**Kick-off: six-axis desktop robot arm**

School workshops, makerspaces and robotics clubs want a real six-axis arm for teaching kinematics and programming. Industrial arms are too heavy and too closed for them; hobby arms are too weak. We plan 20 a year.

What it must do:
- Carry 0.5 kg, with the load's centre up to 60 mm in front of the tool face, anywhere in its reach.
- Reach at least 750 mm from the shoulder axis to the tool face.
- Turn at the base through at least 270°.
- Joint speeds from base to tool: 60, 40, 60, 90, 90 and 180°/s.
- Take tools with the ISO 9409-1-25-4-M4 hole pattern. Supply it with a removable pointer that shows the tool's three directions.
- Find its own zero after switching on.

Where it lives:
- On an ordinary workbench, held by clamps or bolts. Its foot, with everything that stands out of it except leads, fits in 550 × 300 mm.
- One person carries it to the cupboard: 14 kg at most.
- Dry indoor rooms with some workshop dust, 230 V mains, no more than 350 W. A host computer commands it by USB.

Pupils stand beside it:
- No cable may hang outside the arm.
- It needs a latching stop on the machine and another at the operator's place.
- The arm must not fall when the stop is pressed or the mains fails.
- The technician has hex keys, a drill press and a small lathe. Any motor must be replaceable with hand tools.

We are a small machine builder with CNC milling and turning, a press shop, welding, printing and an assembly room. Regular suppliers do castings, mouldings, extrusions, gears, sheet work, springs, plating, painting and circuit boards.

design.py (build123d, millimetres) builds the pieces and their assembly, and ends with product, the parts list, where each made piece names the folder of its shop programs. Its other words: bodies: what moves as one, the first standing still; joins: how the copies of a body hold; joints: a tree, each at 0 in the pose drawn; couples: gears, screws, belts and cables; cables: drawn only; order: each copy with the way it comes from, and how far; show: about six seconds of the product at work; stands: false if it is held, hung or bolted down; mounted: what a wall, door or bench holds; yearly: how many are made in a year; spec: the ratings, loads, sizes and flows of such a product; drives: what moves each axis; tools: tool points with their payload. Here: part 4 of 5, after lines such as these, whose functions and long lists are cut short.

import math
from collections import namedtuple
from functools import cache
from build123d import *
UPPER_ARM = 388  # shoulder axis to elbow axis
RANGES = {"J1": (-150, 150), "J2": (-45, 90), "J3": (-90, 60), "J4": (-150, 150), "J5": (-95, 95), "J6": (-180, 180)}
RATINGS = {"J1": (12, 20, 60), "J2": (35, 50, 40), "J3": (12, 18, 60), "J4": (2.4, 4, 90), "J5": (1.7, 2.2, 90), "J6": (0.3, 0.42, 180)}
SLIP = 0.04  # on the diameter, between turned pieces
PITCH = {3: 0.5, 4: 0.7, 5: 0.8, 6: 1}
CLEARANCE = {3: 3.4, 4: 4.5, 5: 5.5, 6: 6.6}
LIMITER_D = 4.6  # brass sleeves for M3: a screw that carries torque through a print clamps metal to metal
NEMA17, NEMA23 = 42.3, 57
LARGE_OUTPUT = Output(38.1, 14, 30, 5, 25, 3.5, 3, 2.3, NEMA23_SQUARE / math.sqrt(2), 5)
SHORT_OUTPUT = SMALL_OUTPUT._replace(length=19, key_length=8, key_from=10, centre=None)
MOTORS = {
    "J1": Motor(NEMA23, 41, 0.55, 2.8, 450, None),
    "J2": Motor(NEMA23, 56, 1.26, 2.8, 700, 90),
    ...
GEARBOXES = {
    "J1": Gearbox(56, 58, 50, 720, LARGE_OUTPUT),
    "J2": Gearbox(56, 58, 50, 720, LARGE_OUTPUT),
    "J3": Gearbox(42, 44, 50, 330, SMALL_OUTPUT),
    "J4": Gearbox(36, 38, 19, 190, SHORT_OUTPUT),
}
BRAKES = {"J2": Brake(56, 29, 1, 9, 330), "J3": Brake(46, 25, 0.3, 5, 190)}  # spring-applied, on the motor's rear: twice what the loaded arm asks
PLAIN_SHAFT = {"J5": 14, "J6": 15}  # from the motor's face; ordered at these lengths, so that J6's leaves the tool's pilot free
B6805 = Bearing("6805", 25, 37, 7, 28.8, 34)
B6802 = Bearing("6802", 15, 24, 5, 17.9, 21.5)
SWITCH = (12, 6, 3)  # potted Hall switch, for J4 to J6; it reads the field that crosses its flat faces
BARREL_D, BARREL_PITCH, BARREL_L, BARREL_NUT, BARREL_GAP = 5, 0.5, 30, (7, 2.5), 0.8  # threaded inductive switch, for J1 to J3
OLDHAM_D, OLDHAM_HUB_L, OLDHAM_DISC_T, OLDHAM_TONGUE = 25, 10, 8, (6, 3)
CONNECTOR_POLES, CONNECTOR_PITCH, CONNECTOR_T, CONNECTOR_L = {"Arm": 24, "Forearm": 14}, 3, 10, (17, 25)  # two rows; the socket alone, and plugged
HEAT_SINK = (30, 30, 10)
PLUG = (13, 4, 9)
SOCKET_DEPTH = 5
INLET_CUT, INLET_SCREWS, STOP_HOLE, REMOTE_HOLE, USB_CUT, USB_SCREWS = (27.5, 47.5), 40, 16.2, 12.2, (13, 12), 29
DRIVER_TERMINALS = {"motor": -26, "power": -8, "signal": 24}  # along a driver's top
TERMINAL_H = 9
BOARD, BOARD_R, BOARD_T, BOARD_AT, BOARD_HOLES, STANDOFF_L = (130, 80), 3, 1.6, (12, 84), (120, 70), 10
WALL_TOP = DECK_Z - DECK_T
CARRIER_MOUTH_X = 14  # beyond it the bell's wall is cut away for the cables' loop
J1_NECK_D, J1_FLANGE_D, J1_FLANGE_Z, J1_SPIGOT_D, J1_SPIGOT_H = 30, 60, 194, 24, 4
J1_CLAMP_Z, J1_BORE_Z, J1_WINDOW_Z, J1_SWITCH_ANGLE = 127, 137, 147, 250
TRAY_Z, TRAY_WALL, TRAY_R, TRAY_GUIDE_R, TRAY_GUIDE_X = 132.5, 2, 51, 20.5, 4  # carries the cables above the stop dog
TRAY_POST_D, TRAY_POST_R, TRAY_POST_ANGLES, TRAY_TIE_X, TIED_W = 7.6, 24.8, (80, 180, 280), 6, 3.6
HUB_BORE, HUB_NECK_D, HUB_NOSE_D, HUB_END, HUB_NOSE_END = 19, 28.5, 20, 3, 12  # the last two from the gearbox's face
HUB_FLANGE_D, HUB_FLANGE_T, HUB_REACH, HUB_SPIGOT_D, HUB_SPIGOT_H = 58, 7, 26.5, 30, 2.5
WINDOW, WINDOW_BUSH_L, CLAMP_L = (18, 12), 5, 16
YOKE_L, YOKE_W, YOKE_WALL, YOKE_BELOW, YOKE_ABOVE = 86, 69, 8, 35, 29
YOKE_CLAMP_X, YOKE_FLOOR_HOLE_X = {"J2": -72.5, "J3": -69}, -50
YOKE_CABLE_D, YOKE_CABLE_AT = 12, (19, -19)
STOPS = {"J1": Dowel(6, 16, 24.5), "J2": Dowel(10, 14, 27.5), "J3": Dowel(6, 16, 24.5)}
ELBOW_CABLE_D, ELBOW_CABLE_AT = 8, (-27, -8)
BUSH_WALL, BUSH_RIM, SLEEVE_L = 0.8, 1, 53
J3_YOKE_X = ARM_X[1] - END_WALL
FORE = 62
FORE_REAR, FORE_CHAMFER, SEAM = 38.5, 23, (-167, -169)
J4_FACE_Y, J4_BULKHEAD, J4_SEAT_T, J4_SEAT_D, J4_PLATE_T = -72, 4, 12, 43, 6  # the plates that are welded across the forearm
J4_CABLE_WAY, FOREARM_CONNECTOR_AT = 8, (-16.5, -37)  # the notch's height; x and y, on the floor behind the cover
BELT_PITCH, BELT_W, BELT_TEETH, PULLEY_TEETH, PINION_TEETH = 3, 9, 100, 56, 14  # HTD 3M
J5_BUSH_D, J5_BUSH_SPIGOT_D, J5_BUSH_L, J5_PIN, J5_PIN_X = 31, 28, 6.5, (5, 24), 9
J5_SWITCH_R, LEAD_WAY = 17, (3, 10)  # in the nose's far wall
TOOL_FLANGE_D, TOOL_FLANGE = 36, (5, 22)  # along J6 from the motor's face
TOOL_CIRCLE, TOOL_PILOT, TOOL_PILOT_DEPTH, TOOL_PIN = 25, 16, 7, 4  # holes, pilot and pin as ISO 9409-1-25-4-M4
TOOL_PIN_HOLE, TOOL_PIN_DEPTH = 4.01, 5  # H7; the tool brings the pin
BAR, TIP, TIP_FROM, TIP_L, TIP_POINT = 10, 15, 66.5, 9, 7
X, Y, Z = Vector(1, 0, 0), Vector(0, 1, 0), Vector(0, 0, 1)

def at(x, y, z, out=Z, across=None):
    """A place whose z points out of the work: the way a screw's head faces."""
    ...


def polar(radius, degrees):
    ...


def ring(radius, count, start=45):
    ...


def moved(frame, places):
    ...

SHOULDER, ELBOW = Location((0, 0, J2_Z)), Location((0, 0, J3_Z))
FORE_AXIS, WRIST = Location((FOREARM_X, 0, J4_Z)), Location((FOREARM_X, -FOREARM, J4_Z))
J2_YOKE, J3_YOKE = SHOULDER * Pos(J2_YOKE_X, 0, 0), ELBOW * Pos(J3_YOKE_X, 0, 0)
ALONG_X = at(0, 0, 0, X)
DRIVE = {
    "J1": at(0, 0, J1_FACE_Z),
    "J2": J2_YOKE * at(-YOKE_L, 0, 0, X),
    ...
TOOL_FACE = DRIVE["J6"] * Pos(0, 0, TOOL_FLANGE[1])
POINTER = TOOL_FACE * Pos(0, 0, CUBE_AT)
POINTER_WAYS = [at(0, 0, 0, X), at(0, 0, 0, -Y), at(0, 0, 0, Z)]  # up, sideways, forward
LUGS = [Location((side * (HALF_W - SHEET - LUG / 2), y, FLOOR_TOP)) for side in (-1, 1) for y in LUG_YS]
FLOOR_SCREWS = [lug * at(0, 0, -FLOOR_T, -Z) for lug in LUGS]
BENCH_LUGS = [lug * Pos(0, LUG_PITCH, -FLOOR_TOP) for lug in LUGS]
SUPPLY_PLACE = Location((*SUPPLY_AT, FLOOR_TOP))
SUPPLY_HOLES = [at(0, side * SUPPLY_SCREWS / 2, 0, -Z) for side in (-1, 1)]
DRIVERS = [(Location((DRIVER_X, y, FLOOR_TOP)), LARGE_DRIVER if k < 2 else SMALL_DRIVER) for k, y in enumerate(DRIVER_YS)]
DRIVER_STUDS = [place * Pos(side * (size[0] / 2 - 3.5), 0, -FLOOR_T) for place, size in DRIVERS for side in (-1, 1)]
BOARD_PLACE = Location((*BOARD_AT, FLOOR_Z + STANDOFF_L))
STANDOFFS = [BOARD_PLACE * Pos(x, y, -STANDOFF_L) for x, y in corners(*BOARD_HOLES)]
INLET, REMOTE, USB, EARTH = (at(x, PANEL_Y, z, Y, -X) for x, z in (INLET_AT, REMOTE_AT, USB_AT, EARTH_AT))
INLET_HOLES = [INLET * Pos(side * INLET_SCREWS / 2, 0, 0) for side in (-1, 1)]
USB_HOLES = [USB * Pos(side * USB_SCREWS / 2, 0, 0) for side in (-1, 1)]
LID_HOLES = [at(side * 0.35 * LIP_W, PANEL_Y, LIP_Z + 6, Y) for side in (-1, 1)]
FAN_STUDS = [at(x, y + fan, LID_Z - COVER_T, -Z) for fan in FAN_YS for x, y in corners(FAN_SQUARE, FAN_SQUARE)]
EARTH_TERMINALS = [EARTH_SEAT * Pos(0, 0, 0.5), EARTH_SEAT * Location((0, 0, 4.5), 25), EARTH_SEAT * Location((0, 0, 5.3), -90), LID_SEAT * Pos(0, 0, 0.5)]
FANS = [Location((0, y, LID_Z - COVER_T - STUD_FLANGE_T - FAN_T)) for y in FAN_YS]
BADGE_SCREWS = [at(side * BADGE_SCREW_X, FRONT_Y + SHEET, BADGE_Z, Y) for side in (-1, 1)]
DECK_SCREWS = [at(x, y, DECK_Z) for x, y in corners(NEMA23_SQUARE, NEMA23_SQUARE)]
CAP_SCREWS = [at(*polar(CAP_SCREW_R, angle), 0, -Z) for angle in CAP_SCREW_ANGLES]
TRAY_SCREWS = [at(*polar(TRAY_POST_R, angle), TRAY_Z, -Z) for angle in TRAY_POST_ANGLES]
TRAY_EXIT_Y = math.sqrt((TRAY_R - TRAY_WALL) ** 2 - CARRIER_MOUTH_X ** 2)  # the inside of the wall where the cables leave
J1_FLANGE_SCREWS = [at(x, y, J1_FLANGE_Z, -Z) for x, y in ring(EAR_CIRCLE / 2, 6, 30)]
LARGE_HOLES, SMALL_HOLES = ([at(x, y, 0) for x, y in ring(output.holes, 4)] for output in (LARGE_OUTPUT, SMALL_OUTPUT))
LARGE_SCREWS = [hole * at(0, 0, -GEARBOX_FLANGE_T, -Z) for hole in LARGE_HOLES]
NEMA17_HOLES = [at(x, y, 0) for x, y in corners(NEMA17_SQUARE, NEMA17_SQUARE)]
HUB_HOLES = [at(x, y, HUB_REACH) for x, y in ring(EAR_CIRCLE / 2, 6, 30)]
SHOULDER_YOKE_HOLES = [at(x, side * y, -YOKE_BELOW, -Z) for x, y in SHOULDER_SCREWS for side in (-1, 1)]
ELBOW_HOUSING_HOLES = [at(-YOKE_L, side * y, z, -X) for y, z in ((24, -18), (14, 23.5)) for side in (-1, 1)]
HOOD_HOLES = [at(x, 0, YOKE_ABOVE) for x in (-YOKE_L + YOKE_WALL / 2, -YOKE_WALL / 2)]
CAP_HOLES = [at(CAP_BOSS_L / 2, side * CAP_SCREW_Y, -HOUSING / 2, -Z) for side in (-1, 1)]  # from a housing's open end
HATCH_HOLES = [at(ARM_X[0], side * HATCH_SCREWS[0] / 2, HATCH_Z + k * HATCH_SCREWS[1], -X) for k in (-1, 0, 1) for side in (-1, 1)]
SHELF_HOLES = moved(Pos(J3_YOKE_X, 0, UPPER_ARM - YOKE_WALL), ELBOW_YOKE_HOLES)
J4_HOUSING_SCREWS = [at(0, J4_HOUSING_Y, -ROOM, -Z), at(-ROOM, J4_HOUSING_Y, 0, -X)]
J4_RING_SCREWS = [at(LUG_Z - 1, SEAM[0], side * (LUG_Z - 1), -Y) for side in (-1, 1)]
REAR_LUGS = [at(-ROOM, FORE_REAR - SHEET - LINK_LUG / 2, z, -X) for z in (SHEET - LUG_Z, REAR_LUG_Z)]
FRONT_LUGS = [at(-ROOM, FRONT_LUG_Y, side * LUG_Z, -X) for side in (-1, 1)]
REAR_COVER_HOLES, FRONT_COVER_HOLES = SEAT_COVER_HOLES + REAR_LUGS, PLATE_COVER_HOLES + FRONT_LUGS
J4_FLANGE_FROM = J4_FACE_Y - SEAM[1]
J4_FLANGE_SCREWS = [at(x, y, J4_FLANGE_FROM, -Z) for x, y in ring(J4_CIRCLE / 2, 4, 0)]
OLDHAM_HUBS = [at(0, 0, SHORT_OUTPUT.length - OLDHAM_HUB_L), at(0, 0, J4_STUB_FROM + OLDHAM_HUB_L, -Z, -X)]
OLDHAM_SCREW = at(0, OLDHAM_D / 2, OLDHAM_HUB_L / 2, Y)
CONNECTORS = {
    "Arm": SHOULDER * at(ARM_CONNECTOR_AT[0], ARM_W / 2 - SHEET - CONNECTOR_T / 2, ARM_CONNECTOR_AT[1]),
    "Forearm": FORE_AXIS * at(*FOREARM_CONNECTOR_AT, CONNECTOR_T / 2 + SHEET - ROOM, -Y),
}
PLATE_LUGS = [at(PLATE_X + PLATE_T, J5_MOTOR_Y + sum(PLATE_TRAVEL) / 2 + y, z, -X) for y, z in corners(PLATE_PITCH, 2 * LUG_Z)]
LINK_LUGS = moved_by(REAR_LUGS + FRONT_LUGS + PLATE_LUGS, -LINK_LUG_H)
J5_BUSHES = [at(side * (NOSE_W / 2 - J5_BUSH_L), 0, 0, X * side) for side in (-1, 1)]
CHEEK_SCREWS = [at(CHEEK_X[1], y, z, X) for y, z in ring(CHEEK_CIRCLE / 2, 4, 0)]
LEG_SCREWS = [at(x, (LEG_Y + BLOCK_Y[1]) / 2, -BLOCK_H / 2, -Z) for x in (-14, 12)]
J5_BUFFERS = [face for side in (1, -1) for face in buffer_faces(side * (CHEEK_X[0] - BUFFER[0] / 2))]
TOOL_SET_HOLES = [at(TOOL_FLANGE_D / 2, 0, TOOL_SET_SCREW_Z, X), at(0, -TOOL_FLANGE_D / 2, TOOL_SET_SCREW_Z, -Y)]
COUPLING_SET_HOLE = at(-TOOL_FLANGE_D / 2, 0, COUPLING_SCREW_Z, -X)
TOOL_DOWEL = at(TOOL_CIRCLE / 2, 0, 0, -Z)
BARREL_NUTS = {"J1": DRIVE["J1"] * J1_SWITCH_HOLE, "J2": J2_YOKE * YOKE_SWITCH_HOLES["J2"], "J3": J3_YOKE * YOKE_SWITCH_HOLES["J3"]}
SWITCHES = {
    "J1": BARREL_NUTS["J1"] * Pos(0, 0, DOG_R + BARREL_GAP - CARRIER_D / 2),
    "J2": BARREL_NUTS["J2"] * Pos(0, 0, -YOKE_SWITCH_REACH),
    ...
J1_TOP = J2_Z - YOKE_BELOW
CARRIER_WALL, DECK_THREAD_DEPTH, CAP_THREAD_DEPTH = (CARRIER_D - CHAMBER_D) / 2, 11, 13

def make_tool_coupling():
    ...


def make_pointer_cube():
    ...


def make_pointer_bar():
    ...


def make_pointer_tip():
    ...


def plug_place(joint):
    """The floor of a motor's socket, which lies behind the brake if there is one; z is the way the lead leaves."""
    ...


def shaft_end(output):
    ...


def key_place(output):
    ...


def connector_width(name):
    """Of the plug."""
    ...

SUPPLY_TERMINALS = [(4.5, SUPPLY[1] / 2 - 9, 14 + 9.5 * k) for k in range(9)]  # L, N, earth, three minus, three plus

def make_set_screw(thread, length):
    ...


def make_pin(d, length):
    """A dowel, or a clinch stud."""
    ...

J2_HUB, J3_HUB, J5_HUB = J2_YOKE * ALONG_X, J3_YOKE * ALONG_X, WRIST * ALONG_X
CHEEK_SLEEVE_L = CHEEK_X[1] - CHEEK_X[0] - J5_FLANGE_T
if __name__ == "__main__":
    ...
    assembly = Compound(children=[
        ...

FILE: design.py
        TOOL_FACE * TOOL_DOWEL * Pos(0, 0, -TOOL_PIN_DEPTH - 1) * make_pin(TOOL_PIN, 10),  # Tool dowel-1
        TOOL_FACE * make_tool_coupling(),  # Tool coupling-1
        DRIVE["J6"] * COUPLING_SET_HOLE * Pos(0, 0, (TOOL_PILOT - SLIP - TOOL_FLANGE_D) / 2 + 8) * make_set_screw(3, 8),  # Coupling set screw-1
        POINTER * make_pointer_cube(),  # Pointer cube-1
        *[place * make_pointer_bar() for place in moved(POINTER, POINTER_WAYS)],  # Pointer bar
        POINTER * POINTER_WAYS[0] * Pos(0, 0, TIP_FROM) * make_pointer_tip(),  # Yellow tip-1
        POINTER * POINTER_WAYS[1] * Pos(0, 0, TIP_FROM) * make_pointer_tip(),  # Red tip-1
        POINTER * POINTER_WAYS[2] * Pos(0, 0, TIP_FROM) * make_pointer_tip(),  # Black tip-1
    ])


# ================================================================ product: pieces
BLACK, YELLOW = "black paint", "#f2d21b paint"
YELLOW_PRINT, DARK_PRINT, BLACK_PRINT = "#f2d21b plastic", "#45454b plastic", "#2a2a2c plastic"
SHEET_ALLOY, BAR_ALLOY, HUB_ALLOY = "aluminium 5052-H32", "aluminium 6061-T6", "aluminium 7075-T6"
ARM_BOX = ["Upper arm", "J2 ear pad", "Upper arm shelf", "Upper arm heel", "Upper arm back"]  # the plates of each welded link
REAR_BOX = ["Rear forearm", "J3 ear pad", "J4 seat", "J4 gearbox plate", "Forearm rim", "Forearm floor"]
FRONT_BOX = ["Front forearm", "J4 flange plate", "Near nose plate", "Far nose plate", "Nose strip"]
MADE = {  # material, finish
    **dict.fromkeys(["Deck", "Tower front", "Right panel", "Left panel", "Rear panel"], (SHEET_ALLOY, BLACK)),
    **dict.fromkeys(["Lid", "Badge frame", "Upper arm cover", "Elbow hood", "Rear forearm cover", "Front forearm cover"], (SHEET_ALLOY, YELLOW)),
    **dict.fromkeys(ARM_BOX + REAR_BOX + FRONT_BOX, (SHEET_ALLOY, YELLOW)),
    **dict.fromkeys(["Link lug", "J5 bearing bush"], (BAR_ALLOY, YELLOW)),
    **dict.fromkeys(["Floor plate", "J5 motor plate"], (SHEET_ALLOY, "aluminium")),
    **dict.fromkeys(["Floor lug", "Bench lug"], (BAR_ALLOY, BLACK)),
    "Stop dog": ("structural steel S355", "zinc steel"),
    **dict.fromkeys(["J1 carrier cap", "J4 bearing housing", "Shoulder yoke", "Elbow yoke"], (BAR_ALLOY, "aluminium")),
    **dict.fromkeys(["J1 carrier", "Tool coupling"], (BAR_ALLOY, "#1c1c1e anodised")),
    "Tool flange": (BAR_ALLOY, "#55565e anodised"),
    **dict.fromkeys(["J1 hub", "J2 hub", "J3 hub", "J4 spindle", "J5 shaft"], (HUB_ALLOY, "aluminium")),
    **dict.fromkeys(["Shoulder cap", "Elbow cap", "J4 stop ring"], ("PETG", YELLOW_PRINT)),
    **dict.fromkeys(["Wrist block", "Far cheek"], ("ASA", DARK_PRINT)),  # what a motor is screwed to, without a gearbox between, bears 95 C
    **dict.fromkeys(["Elbow housing", "J5 pulley", "J1 cable tray"], ("PETG", DARK_PRINT)),
    "Shoulder housing": ("PETG", BLACK_PRINT),
    "Pointer cube": ("PLA", BLACK_PRINT),
    "Pointer bar": ("PLA", "#9a9aa3 plastic"),
    "Control board": ("FR4", "green"),
    "J5 buffer": ("TPU", "#45454b rubber"),
}
TIPS = {"Yellow tip": YELLOW_PRINT, "Red tip": "#f5423e plastic", "Black tip": BLACK_PRINT}
STANDARD = {  # catalogue name, count
    "Badge screw": ("ISO7380 M3x4", len(BADGE_SCREWS)),
    "Lid screw": ("ISO7380 M3x8", len(LID_HOLES)),
    "Fan nut": ("ISO4032 M3", len(FAN_STUDS)),
    "Clinch nut": ("CLINCH M3", len(INLET_HOLES + LID_HOLES)),
    "Inlet screw": ("ISO10642 M3x8", len(INLET_HOLES)),
    "USB screw": ("ISO7380 M3x8", len(USB_HOLES)),
    "Earth nut": ("ISO4032 M4", 3),
    "Floor screw": ("ISO7380 M4x8", len(FLOOR_SCREWS)),
    "Supply screw": ("ISO7380 M4x5", len(SUPPLY_HOLES)),  # it may enter the supply by 4 at most
    "Driver stud": ("STUD M3x10", len(DRIVER_STUDS)),
    "Driver nut": ("ISO4032 M3", len(DRIVER_STUDS)),
    "Board standoff": ("STANDOFF M3x10", len(STANDOFFS)),
    "Board screw": ("ISO7380 M3x6", len(STANDOFFS)),
    "Deck screw": ("ISO10642 M4x12", len(DECK_SCREWS)),
    "J1 cap screw": ("ISO4762 M4x25", len(CAP_SCREWS)),
    "J1 tray screw": ("ISO10642 M3x35", len(TRAY_SCREWS)),
    "J1 clamp screw": ("ISO4026 M5x16", 1),
    "J1 flange screw": ("ISO4762 M5x20", len(J1_FLANGE_SCREWS)),
    "J1 gearbox screw": ("ISO4762 M5x14", len(LARGE_SCREWS)),
    "Shoulder housing screw": ("ISO10642 M4x10", len(SHOULDER_YOKE_HOLES)),
    "Shoulder cap insert": ("INSERT M3x4", len(CAP_HOLES)),
    "Shoulder cap screw": ("ISO7380 M3x6", len(CAP_HOLES)),
    "J2 stop pin": ("ISO2338 10x14", 2),
    "J2 clamp screw": ("ISO4026 M5x16", 1),
    "J2 end screw": ("ISO4762 M5x12", 1),
    "J2 home flag screw": ("ISO4017 M4x6", 1),
    "J2 gearbox screw": ("ISO4762 M5x14", len(LARGE_SCREWS)),
    "J2 ear screw": ("ISO4762 M5x14", len(HUB_HOLES)),
    "Upper arm cover nut": ("CLINCH M3", len(HATCH_HOLES)),
    "Upper arm cover screw": ("ISO7380 M3x6", len(HATCH_HOLES)),
    "Elbow yoke nut": ("CLINCH M4", len(SHELF_HOLES)),
    "Elbow yoke screw": ("ISO4762 M4x14", len(SHELF_HOLES)),
    "Elbow hood screw": ("ISO7380 M3x6", len(HOOD_HOLES)),
    "Elbow housing screw": ("ISO4762 M4x10", len(ELBOW_HOUSING_HOLES)),
    "Elbow cap insert": ("INSERT M3x4", len(CAP_HOLES)),
    "Elbow cap screw": ("ISO7380 M3x6", len(CAP_HOLES)),
    "J3 clamp screw": ("ISO4026 M5x16", 1),
    "J3 end screw": ("ISO4762 M4x10", 1),
    "J3 home flag screw": ("ISO4017 M4x6", 1),
    "J3 gearbox screw": ("ISO4762 M3x12", len(SMALL_HOLES)),
    "J3 ear screw": ("ISO4762 M5x12", len(HUB_HOLES)),
    "Rear cover screw": ("ISO7380 M3x6", len(REAR_COVER_HOLES)),
    "J4 stop ring screw": ("ISO10642 M3x20", len(J4_RING_SCREWS)),
    "J4 housing screw": ("ISO10642 M4x16", len(J4_HOUSING_SCREWS)),
    "J4 clamp screw": ("ISO4026 M4x6", len(OLDHAM_HUBS)),
    "J4 stop pin": ("ISO2338 4x10", 1),
    "J4 gearbox screw": ("ISO4762 M3x8", len(SMALL_HOLES)),
    "J4 flange screw": ("ISO10642 M4x10", len(J4_FLANGE_SCREWS)),
    "Front cover screw": ("ISO7380 M3x6", len(FRONT_COVER_HOLES)),
    "J5 plate screw": ("ISO7380 M3x8", len(PLATE_LUGS)),
    "J5 motor screw": ("ISO7380 M3x6", len(NEMA17_HOLES)),
    "Cheek screw": ("ISO4762 M3x8", len(CHEEK_SCREWS)),
    "Far cheek insert": ("INSERT M3x4", len(LEG_SCREWS)),
    "Far cheek screw": ("ISO10642 M3x8", len(LEG_SCREWS)),
    "J6 motor screw": ("ISO10642 M3x8", len(NEMA17_HOLES)),
    "Tool flange set screw": ("ISO4026 M4x12", len(TOOL_SET_HOLES)),
    "Tool dowel": ("ISO2338 4x10", 1),
    "Coupling set screw": ("ISO4026 M3x8", 1),
    **{f"{joint} home magnet": ("MAGNET 3x1.5", 1) for joint in RANGES if joint not in BARREL_NUTS},
}
BEARINGS = {"J1": (B6805, 2), "J2": (B6805, 1), "J3": (B6805, 1), "J4": (B6805, 2), "J5": (B6802, 2)}
COUNT = {
    **{name: count for name, (_, count) in STANDARD.items()},
    **{f"{joint} bearing {race} ring": count for joint, (_, count) in BEARINGS.items() for race in ("outer", "inner")},
    "Stop dog": len(STOPS), "J3 stop pin": 2, "Earth stud": 2, "Earth washer": 2, "Earth terminal": 4,
    "Floor lug": len(LUGS), "Bench lug": len(LUGS), "Fan stud": len(FAN_STUDS), "Fan frame": len(FANS), "Fan rotor": len(FANS), "Pointer bar": len(POINTER_WAYS),
    "Large stepper driver": 2, "Large driver terminals": 2, "Small stepper driver": 4, "Small driver terminals": 4,
    "Link lug": len(LINK_LUGS), "J5 bearing bush": len(J5_BUSHES), "J4 coupling hub": len(OLDHAM_HUBS), "Cheek sleeve": len(CHEEK_SCREWS),
    "J5 buffer": len(J5_BUFFERS),
}


def copies(*names):
    """Every copy of each piece; a name that ends in a number is one copy."""
    return [copy for name in names for copy in ([name] if name[-2] == "-" or name[0] == "@" else [f"{name}-{k + 1}" for k in range(COUNT.get(name, 1))])]


def threads(places, d, depth, pitch=None, male=False):
    return [{"male": male, "d": d, "pitch": pitch or PITCH[d], "from": tuple(place.position), "to": tuple((place * Pos(0, 0, -depth)).position)} for place in places]


def unit(name, material, finish, grams, **more):
    return {"bought": name, "material": material, "finish": finish, "grams": grams, **more}


def key_piece(output):
    return {"bought": f"parallel key DIN6885 A {output.key} x {output.key} x {output.key_length}, steel C45", "material": "steel C45", "finish": "steel"}


BARREL_NAME = "inductive home switch M5 x 0.5, 30 long, range 1.5 mm, NPN, 5 V, 10 mA, with lock nut and a three-core lead"
HALL_NAME = "Hall home switch 5 V, 5 mA, operates at 7 mT, potted, 12 x 6 x 3, with a three-core lead"


def drive_pieces(joint):
    motor, gearbox, brake = MOTORS[joint], GEARBOXES.get(joint), BRAKES.get(joint)
    name = f"stepper motor NEMA {23 if motor.side == NEMA23 else 17}, {motor.length} long, {motor.amps} A, "
    if gearbox:
        name += f"with planetary gearbox {gearbox.ratio}:1, {RATINGS[joint][1]} N m at the output ({motor.torque} N m at the motor)"
    else:
        name += f"{motor.torque} N m, D shaft 5 x {PLAIN_SHAFT[joint]}"
    if brake:
        name += f", and spring-applied brake {brake.torque} N m, 24 V, {brake.watts} W"
    pieces = {
        f"{joint} motor": unit(name, "laminated steel", BLACK, 0.7 * motor.grams, threads=[] if gearbox else threads(NEMA17_HOLES, 3, 4.5)),
        f"{joint} motor rotor": unit(name, "steel", "ground steel", 0.3 * motor.grams),
        f"{joint} motor plug": unit("keyed crimp plug, 6 poles, 3 A", "PA6", "white plastic", 1),
        f"{joint} home switch": unit(HALL_NAME, "PA6", "black plastic", 0.4),
    }
    if joint in BARREL_NUTS:
        pieces[f"{joint} home switch"] = unit(BARREL_NAME, "stainless steel 303", "steel", 3, threads=threads([at(0, 0, BARREL_L)], BARREL_D, BARREL_L, BARREL_PITCH, male=True))
        pieces[f"{joint} home switch nut"] = unit(BARREL_NAME, "brass", "nickel", 0.5, threads=threads([at(0, 0, BARREL_NUT[1])], BARREL_D, BARREL_NUT[1], BARREL_PITCH))
    if brake:
        pieces[f"{joint} brake"] = unit(name, "steel", "zinc steel", brake.grams)
    if gearbox:
        output = gearbox.output
        centre = threads([shaft_end(output)], output.centre, 2.5 * output.centre) if output.centre else []
        pieces[f"{joint} gearbox"] = unit(name, "steel", "steel", 0.6 * gearbox.grams, threads=[] if output is LARGE_OUTPUT else threads(SMALL_HOLES, 3, 6))
        pieces[f"{joint} gearbox output"] = unit(name, "hardened steel", "ground steel", 0.4 * gearbox.grams, threads=centre)
        pieces[f"{joint} key"] = key_piece(output)
    return pieces

def connector_pieces(name):
    kind = f"keyed, latching in-line crimp connector, {CONNECTOR_POLES[name]} poles in two rows, {CONNECTOR_PITCH} mm pitch, 5 A, with adhesive foot"
    return {f"{name} connector {half}": unit(kind, "PA6", "black plastic", 0.2 * CONNECTOR_POLES[name]) for half in ("socket", "plug")}


FAN = "axial fan 40 x 40 x 10, 24 V, 11 m3/h"
INLET_NAME = "mains inlet IEC 60320 C14, 250 V 10 A, with two-pole switch and T4A fuse"
STOP_NAME = "latching emergency stop switch, 16 mm, mushroom head, 2 NC, 24 V 1.5 A"
REMOTE_NAME = "round panel socket M12 x 1 with lock nut, 4 solder pins, 125 V, 5 A"
OLDHAM_NAME = "Oldham coupling 25 x 28, bores 10 with 3 mm keyways, 4.7 N m, takes 0.2 mm of offset"
LARGE_DRIVER_NAME, SMALL_DRIVER_NAME = "stepper driver module 24 V, 4.2 A", "stepper driver module 24 V, 2.2 A"
UNITS = {
    "Fan frame": unit(FAN, "PBT-GF30", "black plastic", 9.9),
    "Fan rotor": unit(FAN, "PBT-GF30", "black plastic", 6.8),
    "Fan stud": unit("weld stud M3 x 16, ISO 13918 PT, aluminium AlMg3", SHEET_ALLOY, "aluminium", 0.3, threads=threads([at(0, 0, 16)], 3, 14, male=True)),
    "Mains inlet": unit(INLET_NAME, "PA6", "black plastic", 28),
    "Mains switch rocker": unit(INLET_NAME, "PA6", "red plastic", 1.5),
    "Emergency stop body": unit(STOP_NAME, "PA6", "black plastic", 10, threads=threads([at(0, 0, -0.5)], 16, 9, pitch=1, male=True)),
    "Emergency stop head": unit(STOP_NAME, "PA6", "red plastic", 6),
    "Emergency stop nut": unit(STOP_NAME, "PA6", "grey plastic", 1.5, threads=threads([at(0, 0, 4)], 16, 4, pitch=1)),
    "Remote stop socket": unit(REMOTE_NAME, "zinc", "nickel", 6.2, threads=threads([at(0, 0, 7.5)], 12, 9.5, pitch=1, male=True)),
    "Remote stop nut": unit(REMOTE_NAME, "brass", "nickel", 1, threads=threads([at(0, 0, 2)], 12, 2, pitch=1)),
    "Remote stop plug": unit("round cable plug with M12 x 1 coupling ring, 4 contacts, 125 V, 5 A", "zinc", "nickel", 12.6, threads=threads([at(0, 0, 7.5)], 12, 5, pitch=1)),
    "USB socket": unit("USB-B panel socket on a lead, 5 V", "PVC", "black plastic", 10, threads=threads([at(side * USB_SCREWS / 2, 0, 7) for side in (-1, 1)], 3, 7)),
    "Earth stud": unit("weld stud M4 x 12, ISO 13918 PT, aluminium AlMg3", SHEET_ALLOY, "aluminium", 0.4, threads=threads([at(0, 0, 12)], 4, 10.5, male=True)),
    "Earth washer": unit("serrated lock washer DIN 6798 A M4, 4.3 x 8 x 0.5", "spring steel", "zinc steel", 0.1),
    "Earth terminal": unit("bare crimp ring terminal M4 for 1 mm2", "copper", "tin", 0.8),
    "Power supply": unit("enclosed switching power supply 230 V to 24 V, 350 W, 14.6 A, with terminal cover", "aluminium", "aluminium", 760, threads=threads(SUPPLY_HOLES, 4, 6)),
    "Large stepper driver": unit(LARGE_DRIVER_NAME, "aluminium", "#1c1c1e anodised", 200),
    "Large driver terminals": unit(LARGE_DRIVER_NAME, "PA6", "green plastic", 10),
    "Small stepper driver": unit(SMALL_DRIVER_NAME, "aluminium", "#1c1c1e anodised", 80),
    "Small driver terminals": unit(SMALL_DRIVER_NAME, "PA6", "green plastic", 10),
    **dict.fromkeys(["J1 circlip", "J4 circlip"], unit("shaft circlip DIN 471 25 x 1.2, groove 23.9 x 1.3", "spring steel", "blackened steel", 1.9, flexible=True)),
    **dict.fromkeys(["J2 cable bush", "J3 cable bush"], unit(f"push-in nylon cable bush for a {YOKE_CABLE_D} mm hole", "PA6", "black plastic", 0.3)),
    **dict.fromkeys(["J1 cable bush", "J4 cable bush"], unit("push-in nylon cable bush for an {} x {} mm slot".format(*WINDOW), "PA6", "black plastic", 0.3)),
    "J1 cable tie": unit("cable tie 2.5 x 100, nylon, 80 N", "PA6", "black plastic", 0.2, flexible=True),
    **dict.fromkeys(["J1 stop pin", "J3 stop pin"], unit("hardened dowel pin 6 m6 x 16, steel, ISO 8734", "hardened steel", "ground steel", 3.5)),
    "Cheek sleeve": unit(f"knurled heat-set compression limiter M3, {LIMITER_D} x {CLEARANCE[3]} x {CHEEK_SLEEVE_L}, brass", "brass", "brass", 0.23),
    "J2 end washer": unit("large washer ISO7094 M5, 18 x 2, zinc steel", "steel", "zinc steel", 3.6),
    "J3 end washer": unit("penny washer M4, 15 x 1.2, zinc steel", "steel", "zinc steel", 1.5),
    "J4 coupling hub": unit(OLDHAM_NAME, "aluminium", "aluminium", 12, threads=threads([OLDHAM_SCREW], 4, (OLDHAM_D - SHORT_OUTPUT.shaft) / 2)),
    "J4 coupling disc": unit(OLDHAM_NAME, "acetal (POM)", "black plastic", 4),
    "J4 spindle key": key_piece(SHORT_OUTPUT),
    "J5 pulley pin": unit("dowel pin {} m6 x {} with M3 pulling thread, hardened steel, DIN 7979".format(*J5_PIN), "hardened steel", "ground steel", 3.4),
    "J6 heat sink": unit("finned aluminium heat sink {} x {} x {}".format(*HEAT_SINK), "aluminium", "#1c1c1e anodised", 9.5),
    **{name: piece for place in CONNECTORS for name, piece in connector_pieces(place).items()},
    "J3 motor cable bush": unit(f"push-in nylon cable bush for an {ELBOW_CABLE_D} mm hole", "PA6", "black plastic", 0.2),
    "J1 cable sleeve": unit(f"PVC cable sleeve {HUB_BORE} x 0.5, {SLEEVE_L} long", "PVC", "black plastic", 2),
    "J4 lead sleeve": unit(f"PVC cable sleeve {LEAD_WAY[0]} x 0.5, {J4_SEAT_T} long", "PVC", "black plastic", 0.06),
    "J5 pinion": unit(f"timing pulley HTD 3M, {PINION_TEETH} teeth, 9 mm belt, D bore 5, flanged", "aluminium", "aluminium", 3.5),
    "J5 belt": unit("timing belt round-tooth 3 mm, 9 wide, endless, 300 long, 100 teeth", "rubber", "black rubber", 5.9, flexible=True),
    **{f"{joint} bearing {race} ring": {"bought": f"BEARING {bearing.name}"} for joint, (bearing, _) in BEARINGS.items() for race in ("outer", "inner")},
    **{name: piece for joint in RANGES for name, piece in drive_pieces(joint).items()},
}
PIECES = {
    **{name: {"folder": name.lower().replace(" ", "_"), "material": material, "finish": finish} for name, (material, finish) in MADE.items()},
    **{name: {"folder": "pointer_tip", "material": "PLA", "finish": finish} for name, finish in TIPS.items()},
    **{name: {"bought": kind, **({"finish": "blackened steel"} if "screw" in name else {})} for name, (kind, _) in STANDARD.items()},
    **UNITS,
}


# ================================================================ product: bodies, joints and joins
def driven_side(joint):
    """What turns with a geared joint's hub."""
    return [f"{joint} {name}" for name in ("gearbox output", "key", "clamp screw", "bearing inner ring")]


def driving_side(joint):
    return [f"{joint} {name}" for name in ("motor", "motor plug", "gearbox", "gearbox screw", "bearing outer ring", "home switch")]


def braked_side(joint):
    return [*driving_side(joint), *[f"{joint} {name}" for name in ("brake", "home switch nut", "stop pin", "cable bush")]]


def ear_side(joint):
    return [*driven_side(joint), *[f"{joint} {name}" for name in ("hub", "end washer", "end screw", "home flag screw", "ear screw")]]


REAR_LUG_COPIES, FRONT_LUG_COPIES = copies("Link lug")[:len(REAR_LUGS)], copies("Link lug")[len(REAR_LUGS):]
NEAR_BUFFERS, FAR_BUFFERS = copies("J5 buffer")[:2], copies("J5 buffer")[2:]
BODIES = {
    "base": copies("Deck"),
    "shoulder": copies(
        "J1 hub", "Stop dog-1", "J1 cable sleeve", "J1 cable bush", "J1 circlip", "J1 flange screw", *driven_side("J1"), "Shoulder yoke", "Shoulder housing",
        "Shoulder housing screw", "Shoulder cap", "Shoulder cap insert", "Shoulder cap screw", *braked_side("J2")),
    "upper arm": copies(
        "Stop dog-2", *ear_side("J2"), *ARM_BOX, "Upper arm cover", "Upper arm cover nut", "Upper arm cover screw", *connector_pieces("Arm"),
        "Elbow yoke", "Elbow yoke nut", "Elbow yoke screw", "Elbow hood", "Elbow hood screw", "Elbow housing", "Elbow housing screw",
        "Elbow cap", "Elbow cap insert", "Elbow cap screw", "J3 motor cable bush", *braked_side("J3")),
    "rear forearm": copies(
        "Stop dog-3", *ear_side("J3"), *REAR_BOX, *REAR_LUG_COPIES, "Rear forearm cover", "Rear cover screw", *connector_pieces("Forearm"),
        "J4 bearing housing", "J4 housing screw", "J4 lead sleeve", "J4 stop ring", "J4 stop ring screw", *driving_side("J4")),
    "front forearm": copies(
        "J4 spindle", "J4 spindle key", "J4 coupling hub", "J4 coupling disc", "J4 circlip", "J4 cable bush", "J4 stop pin", "J4 home magnet",
        "J4 flange screw", *driven_side("J4"), *FRONT_BOX, *FRONT_LUG_COPIES, "J5 bearing bush", "Front forearm cover", "Front cover screw",
        "J5 motor plate", "J5 plate screw", "J5 motor", "J5 motor screw", "J5 motor plug", "J5 belt", "J5 bearing outer ring", "J5 home switch"),
    "wrist": copies(
        "J5 shaft", "J5 pulley", "J5 pulley pin", "J5 bearing inner ring", "J5 home magnet", "J5 buffer", "Wrist block", "Cheek sleeve", "Cheek screw",
        "Far cheek", "Far cheek insert", "Far cheek screw", "J6 motor", "J6 motor screw", "J6 motor plug", "J6 heat sink", "J6 home switch"),
    "tool": copies(
        "J6 motor rotor", "J6 home magnet", "Tool flange", "Tool flange set screw", "Tool dowel", "Tool coupling", "Coupling set screw",
        "Pointer cube", "Pointer bar", *TIPS),
    **{f"{joint} rotor": copies(f"{joint} motor rotor") for joint in GEARBOXES},
    "J5 rotor": copies("J5 motor rotor", "J5 pinion"),
}
LINKS = list(BODIES)[:len(RANGES) + 1]
AXES = {**DRIVE, "J5": J5_HUB}


def hinge(name, fixed, moves, place, **more):
    return {"name": name, "type": "hinge", "on": fixed, "moves": moves, "at": tuple(place.position), "axis": tuple(place.z_axis.direction), **more}


JOINTS = [hinge(joint, fixed, moves, AXES[joint], range=RANGES[joint]) for joint, fixed, moves in zip(RANGES, LINKS, LINKS[1:])]
JOINTS += [hinge(f"{joint} rotor", fixed, f"{joint} rotor", DRIVE[joint]) for joint, fixed in zip(RANGES, LINKS) if f"{joint} rotor" in BODIES]
COUPLES = [
    *[{"follows": f"{joint} rotor", "drive": joint, "ratio": gearbox.ratio, "between": copies(f"{joint} motor rotor", f"{joint} gearbox output"), "unit": True} for joint, gearbox in GEARBOXES.items()],
    {"follows": "J5 rotor", "drive": "J5", "between": copies("J5 pinion", "J5 pulley"), "belt": "J5 belt-1"},
]


def joined(how, *pairs):
    """Each copy of the first piece of a pair is joined to the second."""
    return [[copy, *copies(other), how] for piece, other in pairs for copy in copies(piece)]


JOINS = [
    *joined(  # TIG, from inside; the studs by capacitor discharge
        "weld", ("Tower front", "Deck"), ("Right panel", "Deck"), ("Left panel", "Deck"), ("Right panel", "Tower front"), ("Left panel", "Tower front"),
        ("Rear panel", "Right panel"), ("Rear panel", "Left panel"), ("Fan stud", "Lid"), ("Earth stud-1", "Rear panel"), ("Earth stud-2", "Lid"),
        *[(lug, "Left panel" if place.position.X < 0 else "Right panel") for lug, place in zip(copies("Floor lug", "Bench lug"), LUGS + BENCH_LUGS)]),
    *joined(  # TIG with 5356 wire, in a jig, in stitches, with the arc on the thicker piece; seams that show are dressed flush
        "weld", *[(plate, box[0]) for box in (ARM_BOX, REAR_BOX, FRONT_BOX) for plate in box[1:]],
        ("Upper arm back", "Upper arm heel"), ("J3 ear pad", "Forearm rim"), ("Forearm floor", "Forearm rim"),
        ("Nose strip", "Near nose plate"), ("Nose strip", "Far nose plate"), ("J5 bearing bush-1", "Far nose plate"), ("J5 bearing bush-2", "Near nose plate"),
        *[(lug, "Forearm rim") for lug in REAR_LUG_COPIES], *[(lug, "Front forearm") for lug in FRONT_LUG_COPIES]),
    *joined(  # self-clinching; their serrated collars are drawn plain
        "press", ("Clinch nut", "Rear panel"), ("Driver stud", "Floor plate"), ("Board standoff", "Floor plate"),
        ("Upper arm cover nut", "Upper arm back"), ("Elbow yoke nut", "Upper arm shelf")),
    *joined(  # the outer rings go in against a shoulder; the pinion drives by its flat
        "press", ("J1 bearing outer ring-1", "J1 carrier cap"), ("J1 bearing outer ring-2", "J1 carrier"), ("J2 bearing outer ring", "Shoulder yoke"),
        ("J3 bearing outer ring", "Elbow yoke"), ("J4 bearing outer ring", "J4 bearing housing"),
        ("J1 stop pin", "J1 carrier cap"), ("J2 stop pin", "Shoulder yoke"), ("J3 stop pin", "Elbow yoke"), ("J4 stop pin", "J4 spindle"),
        ("J5 pulley pin", "J5 shaft"), ("Tool dowel", "Tool coupling"), ("J5 pinion", "J5 motor rotor")),
    *joined(  # push fits, size for size, so that a hub can be drawn out again; shoulders, circlips and end screws locate them
        "press", ("J1 bearing inner ring", "J1 hub"), ("J2 bearing inner ring", "J2 hub"), ("J3 bearing inner ring", "J3 hub"),
        ("J4 bearing inner ring", "J4 spindle"), ("J5 bearing inner ring", "J5 shaft")),
    *joined(  # pushed in by hand: the bushes hold by ribs, the plugs by a friction lock, and both are drawn plain
        "press", ("J1 cable bush", "J1 hub"), ("J4 cable bush", "J4 spindle"), ("J2 cable bush", "Shoulder yoke"), ("J3 cable bush", "Elbow yoke"), ("J3 motor cable bush", "Elbow yoke"),
        *[(f"{joint} motor plug", f"{joint} brake" if joint in BRAKES else f"{joint} motor") for joint in RANGES]),
    *joined(  # melted in with a hot tip; their knurls are drawn plain
        "press", ("Shoulder cap insert", "Shoulder cap"), ("Elbow cap insert", "Elbow cap"), ("Far cheek insert", "Far cheek"), ("Cheek sleeve", "Wrist block")),
    *joined(  # with a medium retaining compound, so that no press force goes through their balls
        "glue", *zip(copies("J5 bearing outer ring"), copies("J5 bearing bush"))),
    *joined(  # bonded; the connectors by their own adhesive feet
        "glue", ("J4 home magnet", "J4 spindle"), ("J5 home magnet", "Far cheek"), ("J6 home magnet", "Tool flange"),
        *[(buffer, "Wrist block") for buffer in NEAR_BUFFERS], *[(buffer, "Far cheek") for buffer in FAR_BUFFERS],
        ("J4 home switch", "J4 stop ring"), ("J5 home switch", "Far nose plate"), ("J6 home switch", "Wrist block"),
        ("Arm connector socket", "Upper arm"), ("Forearm connector socket", "Forearm floor"), ("J6 heat sink", "J6 motor"),
        ("J1 cable sleeve", "J1 hub"), ("J4 lead sleeve", "J4 seat"),
        ("Pointer cube", "Tool coupling"), ("Pointer bar", "Pointer cube"), *zip(TIPS, copies("Pointer bar"))),
    *joined("tie", ("J1 cable tie", "J1 cable tray")),
]


# ================================================================ product: order of assembly
def put(*names, side=None, travel=20, path=None):
    """side: the way it comes from, or a place whose z points that way."""
    step = {"put": copies(*names)}
    if path:
        step["path"] = [tuple(move) for move in path]
    elif side is not None:
        step["from"], step["travel"] = tuple(side.z_axis.direction if isinstance(side, Location) else side), travel
    return step


def group(name, *steps):
    return {"group": name, "steps": list(steps)}


def gearmotor(joint):
    return group(
        f"{joint} drive",
        put(f"{joint} motor", f"{joint} motor rotor", f"{joint} gearbox", f"{joint} gearbox output", *[f"{joint} brake"] * (joint in BRAKES)),
        put(f"{joint} key", side=DRIVE[joint] * key_place(GEARBOXES[joint].output)),
        plug(joint))


def ear_hub_steps(joint, dog):
    """The dog waits on the gearbox's shaft; the hub comes through the bearing and the dog, and is fixed down its bore."""
    return [
        put(dog, path=[X * LARGE_OUTPUT.length, Z * YOKE_W]),
        group(f"{joint} hub", put(f"{joint} hub"), put(f"{joint} home flag screw", side=-X)),
        put(f"@{joint} hub", side=X, travel=YOKE_L),
        put(f"{joint} end washer", side=X, travel=YOKE_L),
        put(f"{joint} end screw", side=X, travel=YOKE_L + HUB_REACH),
        put(f"{joint} clamp screw", side=Z, travel=30)]


def barrel(joint):
    return put(f"{joint} home switch", f"{joint} home switch nut", side=SWITCHES[joint], travel=BARREL_L - 5)


def bearing(joint, number, side, travel=20):
    return put(f"{joint} bearing outer ring-{number}", f"{joint} bearing inner ring-{number}", side=side, travel=travel)


def plug(joint):
    return put(f"{joint} motor plug", side=DRIVE[joint] * plug_place(joint), travel=SOCKET_DEPTH + 1)


# The cables are three looms: base to upper arm, upper arm to rear forearm, and rear forearm to wrist. Each is threaded with bare crimp
# contacts at the step that says so; the plugs' and connectors' housings are clipped on afterwards.
# Every screw of the arm that goes into a hub, shaft, dog, yoke, carrier, housing ring or drive is set with a medium thread lock that is safe on plastics.
ORDER = [
    # the base shell
    put("Deck"),
    put("Tower front", side=-Z),
    put("Right panel", side=X),
    put("Left panel", side=-X),
    group("rear panel", put("Rear panel"), put("Clinch nut", "Earth stud-1", side=-Y)),
    put("@rear panel", side=Y),
    put("Floor lug", "Bench lug", side=-Z, travel=30),
    put("Badge frame", side=-Y),
    put("Badge screw", side=Y),
    *[put(name, side=-Y) for name in ("Earth washer-1", "Earth terminal-1", "Earth nut-1", "Earth terminal-2", "Earth terminal-3", "Earth nut-2")],
    put("Mains inlet", "Mains switch rocker", side=Y, travel=40),
    put("Inlet screw", side=Y),
    put("Emergency stop body", "Emergency stop head", side=X, travel=40),
    put("Emergency stop nut", side=-X, travel=40),
    put("Remote stop socket", side=-Y),
    put("Remote stop nut", side=Y),
    put("Remote stop plug", side=Y),
    put("USB socket", side=-Y),
    put("USB screw", side=Y),
    # J1 and the shoulder
    group("J1 carrier", put("J1 carrier"), bearing("J1", 2, Z)),
    put("@J1 carrier", side=-Z, travel=WALL_TOP),
    put("Deck screw", side=Z, travel=25),
    group(
        "shoulder", put("Shoulder yoke"), bearing("J2", 1, X), put("J2 stop pin", side=-X, travel=30), barrel("J2"), put("J2 cable bush", side=-X),
        gearmotor("J2"), put("@J2 drive", side=-X, travel=40), put("J2 gearbox screw", side=-X), *ear_hub_steps("J2", "Stop dog-2"),
        # the first loom is laid into the open yoke, through its bush and its floor
        put("Shoulder housing", side=X, travel=270), put("Shoulder housing screw", side=-Z),
        group("J1 hub", put("J1 hub"), put("J1 cable sleeve", side=Z, travel=SLEEVE_L)), put("@J1 hub", side=-Z), put("J1 flange screw", side=-Z, travel=25)),
    put("@shoulder", side=Z, travel=70),  # the loom's tails hang out of the hub's end
    # from below, with the bell open: the tails are hooked back out through the hub's window, laid into the tray and tied
    put("J1 cable bush", path=[X * -(WINDOW_BUSH_L + 1), Z * -WALL_TOP]),
    put("J1 cable tray", side=-Z, travel=WALL_TOP),
    put("J1 tray screw", side=-Z, travel=40),
    {"put": copies("J1 cable tie"), "in_place": "tied"},
    put("Stop dog-1", side=-Z, travel=WALL_TOP),
    group("J1 carrier cap", put("J1 carrier cap"), bearing("J1", 1, -Z), put("J1 stop pin", side=Z)),
    put("@J1 carrier cap", side=-Z, travel=WALL_TOP),
    put("J1 cap screw", side=-Z, travel=30),
    put("J1 home switch", "J1 home switch nut", path=[SWITCHES["J1"].z_axis.direction * (CARRIER_WALL + 3), Z * -WALL_TOP]),
    put("J1 circlip", side=-Z),
    gearmotor("J1"),
    put("@J1 drive", side=-Z, travel=140),
    put("J1 gearbox screw", side=-Z),
    put("J1 clamp screw", side=Y, travel=40),
    # the floor, with the electronics
    group(
        "floor", put("Floor plate"), put("Driver stud", "Board standoff", side=-Z), put("Power supply", side=Z), put("Supply screw", side=-Z),
        put("Large stepper driver", "Large driver terminals", "Small stepper driver", "Small driver terminals", side=Z), put("Driver nut", side=Z),
        put("Control board", side=Z), put("Board screw", side=Z)),
    put("@floor", side=-Z, travel=130),
    put("Floor screw", side=-Z),
    # the upper arm and J3
    group(
        "upper arm", put("Upper arm"), put("J2 ear pad", side=-X, travel=35),
        group("shelf", put("Upper arm shelf"), put("Elbow yoke nut", side=-Z)), put("@shelf", side=Z, travel=75), put("Upper arm heel", side=-Z),
        group("back", put("Upper arm back"), put("Upper arm cover nut", side=X)), put("@back", side=-X, travel=65),  # the box is then coated
        group("elbow yoke", put("Elbow yoke"), put("J3 stop pin", side=-X, travel=30), put("J3 cable bush", side=-X), put("J3 motor cable bush", side=X)),
        put("@elbow yoke", side=Z, travel=70), put("Elbow yoke screw", side=Z, travel=70), barrel("J3"),
        put("Elbow housing", side=-X), put("Elbow housing screw", side=-X, travel=120),
        gearmotor("J3"), put("@J3 drive", side=-X, travel=140), put("J3 gearbox screw", side=X), bearing("J3", 1, X), *ear_hub_steps("J3", "Stop dog-3"),
        # the second loom is laid into the open yoke, through its bushes and down into the arm
        put("Elbow hood", side=Z, travel=60), put("Elbow hood screw", side=Z), put(*connector_pieces("Arm"), path=[Y * -25, X * -60])),
    put("@upper arm", side=X, travel=30),  # the first loom's ends go in by the ear's mouth, and are drawn up from the cover's opening
    put("J2 ear screw", side=X),
    # the rear forearm and J4
    group(
        "rear forearm", put("Rear forearm"), put("J3 ear pad", side=-X), put("J4 seat", side=-Y, travel=30), put("J4 gearbox plate", side=-X, travel=FORE),
        put("Forearm rim", side=-X, travel=FORE), put("Forearm floor", side=-X, travel=40), put(*REAR_LUG_COPIES, side=-X),  # the box is then bored and coated
        put("J4 lead sleeve", side=-Y, travel=30),
        group("J4 stop ring", put("J4 stop ring"), put("J4 home switch", side=-Y)), put("@J4 stop ring", side=-Y), put("J4 stop ring screw", side=-Y, travel=25),
        gearmotor("J4"), put("@J4 drive", path=[Y * (SHORT_OUTPUT.length + 0.5), X * -FORE]), put("J4 gearbox screw", side=-Y),
        put(*connector_pieces("Forearm"), side=-X, travel=40)),
    put("@rear forearm", side=X, travel=30),  # the second loom's ends likewise
    put("J3 ear screw", side=X),
    # the front forearm and J5
    group(
        "front forearm", put("Front forearm"), put(*FRONT_LUG_COPIES[len(FRONT_LUGS):], side=-X, travel=FORE), put("J4 flange plate", side=Y),
        group("near nose plate", put("Near nose plate"), put("J5 bearing bush-2", side=-X)), put("@near nose plate", side=-Y, travel=70),
        group("far nose plate", put("Far nose plate"), put("J5 bearing bush-1", side=X)), put("@far nose plate", side=-X),
        put("Nose strip", side=-Y), put(*FRONT_LUG_COPIES[:len(FRONT_LUGS)], side=-X),  # the box is then bored and coated
        group("J4 spindle", put("J4 spindle"), put("J4 home magnet", side=Y, travel=4), put("J4 stop pin", side=-Y)), put("@J4 spindle", side=Y), put("J4 flange screw", side=Y),
        group("J4 bearings", put("J4 bearing housing"), bearing("J4", 1, Y), bearing("J4", 2, -Y)),
        put("@J4 bearings", side=Y, travel=80), put("J4 circlip", side=Y, travel=50),
        put("J4 cable bush", "J4 spindle key", side=-Z), put("J4 coupling hub", "J4 coupling disc", side=Y), put("J4 clamp screw-2", side=-X),
        put("J5 home switch", side=-X),
        put("J5 pulley", path=[X * -20, Y * 90, X * -40]),
        {"put": copies("J5 belt"), "in_place": "threaded"},  # endless: it is bent in through the opening and laid over the pulley before the shaft goes in
        group(
            "J5 drive", put("J5 motor", "J5 motor rotor"), put("J5 motor plate", side=X), put("J5 motor screw", side=X), put("J5 pinion", side=X), plug("J5")),
        put("@J5 drive", side=-X, travel=FORE), put("J5 plate screw", side=-X, travel=50),
        group("J5 shaft", put("J5 shaft"), bearing("J5", 2, -X, FORE)), put("@J5 shaft", side=X, travel=FORE),
        bearing("J5", 1, -X), put("J5 pulley pin", side=-Z, travel=45)),
    # the third loom is threaded through the J5 shaft and the spindle; its ends go ahead of the spindle, and are laid to their connector from the cover's side
    put("@front forearm", side=-Y, travel=J4_FLANGE_FROM),
    put("J4 housing screw-1", side=-Z),
    put("J4 housing screw-2", side=-X),
    put("J4 clamp screw-1", side=-X, travel=30),
    # the wrist, J6 and the pointer
    group(
        "wrist", put("Wrist block"), put("Cheek sleeve", side=X), put("J6 home switch", side=Y, travel=70), put("J6 motor", "J6 motor rotor", side=Y, travel=90),
        put("J6 motor screw", side=-Y), plug("J6"), put("J6 heat sink", side=-X), put(*NEAR_BUFFERS, side=-X, travel=12)),
    put("@wrist", side=X, travel=FORE),
    put("Cheek screw", side=X),
    group("far cheek", put("Far cheek"), put("Far cheek insert", side=-Z), put("J5 home magnet", *FAR_BUFFERS, side=X, travel=12)),
    put("@far cheek", side=-X, travel=FORE),
    put("Far cheek screw", side=-Z),
    group("tool flange", put("Tool flange"), put("J6 home magnet", side=Y)),
    put("@tool flange", side=-Y),
    *[put(screw, side=DRIVE["J6"] * hole) for screw, hole in zip(copies("Tool flange set screw"), TOOL_SET_HOLES)],
    group(
        "pointer", put("Tool coupling"), put("Tool dowel", side=Y), put("Pointer cube", side=-Y),
        *[put(name, side=POINTER * way) for way, bar, tip in zip(POINTER_WAYS, copies("Pointer bar"), TIPS) for name in (bar, tip)]),
    put("@pointer", side=-Y),
    put("Coupling set screw", side=DRIVE["J6"] * COUPLING_SET_HOLE),
    # once the cables are connected: covers, caps and lid
    put("Upper arm cover", "Rear forearm cover", "Front forearm cover", side=-X, travel=10),
    *[put(screws, side=-X) for screws in ("Upper arm cover screw", "Rear cover screw", "Front cover screw")],
    *[step for name in ("Shoulder cap", "Elbow cap") for step in (
        group(name, put(name), put(f"{name} insert", side=-Z)), put(f"@{name}", side=-X), put(f"{name} screw", side=-Z, travel=10))],
    group(
        "lid", put("Lid"), put("Fan stud", "Earth stud-2", side=-Z), put("Fan frame", "Fan rotor", side=-Z),
        *[put(name, side=-Z) for name in ("Fan nut", "Earth washer-2", "Earth terminal-4", "Earth nut-3")]),
    put("@lid", path=[Y * 12, Z * 45]),
    put("Lid screw", side=Y),
]


# ================================================================ product: cables
# The moving cables are single ETFE wires, twisted in a thin braided sleeve. A wire of 0.5 mm2 is 1.25 across, of 0.34 1.1, of 0.25 0.95, of 0.14 0.8
# and of 0.05 0.55. Diameter, cores, and their section
Cable = namedtuple("Cable", "d cores mm2")
LOOM = {  # what passes J1, from the tray's floor up
    "J2": Cable(3.5, 4, 0.5), "J2 brake": Cable(2, 2, 0.14), "J2 home": Cable(2.4, 3, 0.14), "J3": Cable(3, 4, 0.34),
    "J4": Cable(3, 4, 0.25), "J5": Cable(3, 4, 0.34), "J6": Cable(3, 4, 0.25), "service": Cable(3.5, 8, 0.14)}
FOREARM_SERVICE, HALL_LEAD = Cable(3, 5, 0.14), Cable(1.6, 3, 0.05)  # both service cables are screened
PAST_J2 = list(LOOM)[3:]
IN_BUNDLE = {**dict(zip(PAST_J2, ring(2.9, len(PAST_J2), 180))), "J3 brake": (-6, 1), "J3 home": (3, 6)}
PAST_J4 = {"J5": (-2, -2), "J6": (2, -2), "J5 home": (-2, 1.5), "J6 home": (2, 1.5)}
J1_LOOP_AT, J1_WRAP_R = 14, 16.5  # the U's angle with J1 at 0, from which it rolls 38 degrees each way; the turn round the hub
DRIVER_OF = dict(zip(RANGES, DRIVERS))


def on(frame, *points):
    return [(frame * Pos(*point)).position for point in points]


def coil(frame, angles, radii, heights):
    """A point at each eighth of a turn round a frame's z."""
    count = round(abs(angles[1] - angles[0]) / 45)
    steps = [[a + (b - a) * k / count for a, b in (radii, angles, heights)] for k in range(count + 1)]
    return on(frame, *[(*polar(radius, angle), z) for radius, angle, z in steps])


def cable(d, colour, *runs, cores=1):
    """Each run is a body and the points that the cable passes on it."""
    bodies, points = zip(*[(body, Vector(point)) for body, points in runs for point in points])
    ways = [(b - a).normalized() for a, b in zip(points, points[1:])]
    headings = [(a + b).normalized() for a, b in zip(ways[:1] + ways, ways + ways[-1:])]
    return {"d": d, "finish": f"{colour} rubber", "cores": cores, "through": [[body, tuple(point), tuple(way)] for body, point, way in zip(bodies, points, headings)]}


def terminal(joint, name):
    """Up from a driver's terminals, and over toward the front."""
    place, size = DRIVER_OF[joint]
    return on(place * Pos(DRIVER_TERMINALS[name], 0, size[2] + TERMINAL_H), (0, 0, 0), (0, -2, 10), (0, -12, 21))


def to_plug(joint, beside=0):
    return on(DRIVE[joint] * plug_place(joint), (beside, 0, PLUG[2] + 5), (beside, 0, PLUG[2]))


def to_socket(place):
    return on(BOARD_PLACE * Pos(*place, BOARD_T), (0, 0, 24), (0, 0, 6))


def from_switch(joint):
    if joint in BARREL_NUTS:
        return on(SWITCHES[joint], (0, 0, BARREL_L), (0, 0, BARREL_L + 4))
    return on(SWITCHES[joint] * Pos(SWITCH[0], 0, SWITCH[2] / 2), (0, 0, 0), (1.5, 0, 0))


def to_connector(name, way, plug=False):
    """Straight in to a connector's socket or plug; way: -1 to 1 across its width."""
    x, z, out = way * (connector_width(name) / 2 - 2.5), CONNECTOR_L[1] * plug, 1 if plug else -1
    return on(CONNECTORS[name], (x, 0, z + 6 * out), (x, 0, z))


def through_j1(name, start):
    """Along the tray's outer wall, back in a U, nearly half round the hub, in by its window and up its bore."""
    k = list(LOOM).index(name)
    height = TRAY_Z + TRAY_WALL + sum(cable.d + 0.1 for cable in list(LOOM.values())[:k]) + LOOM[name].d / 2 + 0.1
    level, outer, row, side = Pos(0, 0, height), TRAY_R - TRAY_WALL - TIED_W / 2, k // 2 - 1.5, 2 - 4 * (k % 2)
    bend, exit_y, in_window = (outer - J1_WRAP_R) / 2, TRAY_EXIT_Y - TIED_W / 2, J1_WINDOW_Z + 3.6 * row
    loop = level * Rot(0, 0, J1_LOOP_AT) * Pos(J1_WRAP_R + bend, 0, 0)
    to_tray = on(level, (-22 - k, 56, -5), (-6, exit_y + 0.5, 0), (TRAY_TIE_X, exit_y, 0), (CARRIER_MOUTH_X, exit_y - 0.2, 0))
    x = -3.3 * row
    return [
        ("base", start + to_tray + on(level, *[(*polar(outer, angle), 0) for angle in (55, 35)]) + coil(loop, (0, -180), (bend, bend), (0, 0)) + on(level, (*polar(J1_WRAP_R, 55), 0))),
        ("shoulder", on(level, (*polar(J1_WRAP_R, 100), 0)) + [(*polar(J1_WRAP_R + 1, 140), (height + in_window) / 2), (-15.5, side + 3.5, in_window), (-11, side, in_window)]
         + [(x / 2 - 2, side, in_window + 4), (x, side, in_window + 16), (x, side, J1_FLANGE_Z), (x, side, J1_TOP + 3)])]


def from_driver(joint):
    lane = -14 - 4 * list(RANGES).index(joint)
    return terminal(joint, "motor") + [(lane, DRIVER_OF[joint][0].position.Y - 45, 108), (lane - 2, 88, 122)]


def from_board(socket):
    return to_socket(socket)[::-1] + [(BOARD_AT[0] + 0.9 * socket[0], 66, 95)]


def through_ear(name, frame, near, far):
    """Under the hub, through the yoke's wall, and half round the hub's neck in the hollow ear."""
    out, ahead = IN_BUNDLE[name]
    place = lambda radius, angle, z: (frame * ALONG_X * Pos(*polar(radius + out, angle), z)).position
    radius, angle = math.hypot(*YOKE_CABLE_AT), -45 - 2 * ahead
    return [
        (near, [place(20, -72, YOKE_FLOOR_HOLE_X + 11), place(radius - 1, angle - 3, -21), place(radius, angle, -YOKE_WALL - 1), place(radius, angle, 0)]),
        (far, [place(radius, angle - 7, 9 - ahead / 2), place(26, -75, 12.5 - ahead), place(25, -115, 12.5 - ahead), place(24, -160, 12.5 - ahead), place(26, -205, 12.5 - ahead)])]


ARM_WAYS = {"J3 brake": -1, "J3": -0.7, "J4": -0.3, "J5": 0.05, "J6": 0.4, "service": 0.75, "J3 home": 1}  # across the arm's connector


def to_arm_connector(name, start):
    """The first loom: it ends in a bow that pays out what J2 takes up."""
    u, v = IN_BUNDLE[name]
    bow = on(SHOULDER * Pos(v, -u, 0), (63, -19, 55), (50, -18, 88), (22, -14, 125), (22, 14, 160))
    return [*through_j1(name, start), *through_ear(name, J2_YOKE, "shoulder", "upper arm"), ("upper arm", bow + to_connector("Arm", ARM_WAYS[name]))]


def from_arm_connector(name):
    """The second loom: it begins with a bow for J3."""
    (u, v), top = IN_BUNDLE[name], J3_YOKE_X + YOKE_FLOOR_HOLE_X
    bow = on(SHOULDER * Pos(v, -u, 0), (22, 14, 243), (20, -16, 280), (top, -3, UPPER_ARM - 64), (top, 0, UPPER_ARM - 46), (top, 0, UPPER_ARM - 31))
    return to_connector("Arm", ARM_WAYS[name], plug=True)[::-1] + bow


def to_forearm(name):
    return [("upper arm", from_arm_connector(name)), *through_ear(name, J3_YOKE, "upper arm", "rear forearm")]


def to_forearm_connector(name, way):
    """Up out of the ear, and across under the J4 motor."""
    rise = on(FORE_AXIS * Pos(0, -4 * way, 0), (14, -14, -42), (10, -10, -29), (1, -10, -25), (FOREARM_CONNECTOR_AT[0] + 8 * way + 3, -19, -25))
    return [*to_forearm(name), ("rear forearm", rise + on(FORE_AXIS, (FOREARM_CONNECTOR_AT[0] + 8 * way, -32, -24.5), (FOREARM_CONNECTOR_AT[0] + 8 * way, FOREARM_CONNECTOR_AT[1], -24.5)))]


FOREARM_WAYS = {"J4 home": -1, "J5 home": -0.65, "J6 home": -0.3, "J5": 0.3, "J6": 0.9}  # across the forearm's connector


def from_forearm_connector(name):
    """Its first stretch is through the notch in the J4 bulkhead."""
    start = to_connector("Forearm", FOREARM_WAYS[name], plug=True)[1]
    return [start, start + Vector(0, -6, -0.8), start + Vector(0, J4_FACE_Y - J4_BULKHEAD - start.Y, -1.5)]


def through_j4(name):
    """The third loom: a loose bow beside the coupling, which wraps the spindle as J4 turns either way; then in by its window and on through its bore."""
    u, v = PAST_J4[name]
    lane = FORE_AXIS * Pos(u, 0, v)
    return [
        ("rear forearm", from_forearm_connector(name) + on(lane, (-6, -87, -23), (14, -95, -21))),
        ("front forearm", on(lane, (16, -106, -19), (4, -114, -18)) + on(FORE_AXIS * Pos(u, v, 0), (0, -121.5, -11)) + on(lane, (0, -130, -2), (0, -142, 0), (0, SEAM[1] - 8, 0)))]


def behind_j2(y, beside):
    return on(SHOULDER, (-28, y - 14, 32), (-120, y, 32), (-172, y, 32), (-181, y, 29), (-184, y, 20)) + to_plug("J2", beside)


def behind_j3(z, beside):
    y, height = ELBOW_CABLE_AT
    return on(ELBOW, (8, y, height + z), (-8, y, height + z), (-92, y - 2, z - 4), (-107, y - 1, z - 2), (-115, y + 4.5, z - 1), (-117, y + 14, z)) + to_plug("J3", beside)


def round_j2_hub(x):
    return on(SHOULDER * Pos(x, 0, 0), (3, -10, -19), (4, -20, -9), (3, -23, 6), (-2, -21, 21), (-14, -18, 30.5))

def through_j5(z):
    """Over the J5 motor, round the J5 shaft, through its window and bore, and along the far cheek's groove."""
    return [
        ("front forearm", on(FORE_AXIS * Pos(-2 * z, 0, 0), (-2, -192, 10), (-6, -205, 24), (-8, -222, 25), (-8, -252, 24.5), (-6, -274, 12), (-3, -297, -14))),
        ("wrist", on(WRIST * Pos(0, z, 0), (-2, 12, -22), (-4, 1, -16), (-8, -0.3, -7))
         + on(WRIST * Pos(0, 0, z), (-15, 1.5, -0.5), (-23, 2, 0), (-29.5, 0.4, 0), (-32.2, -6, 0), (-32.2, -13, 0), (-32.2, -24, 0), (-31, -33, 0), (-24.5, -40.5, 0), (-18, -49.5, 0)))]


def supply_terminal(number):
    return on(SUPPLY_PLACE * Pos(*SUPPLY_TERMINALS[number]), (0, 0, 0), (9, -1, 0))


def inlet_terminal(x, z):
    return on(INLET, (x, z, -32), (x, z - 2, -39))


EARTH_LUGS = [on(terminal, (17, 0, 1.7), (23, 0, 3)) for terminal in EARTH_TERMINALS]
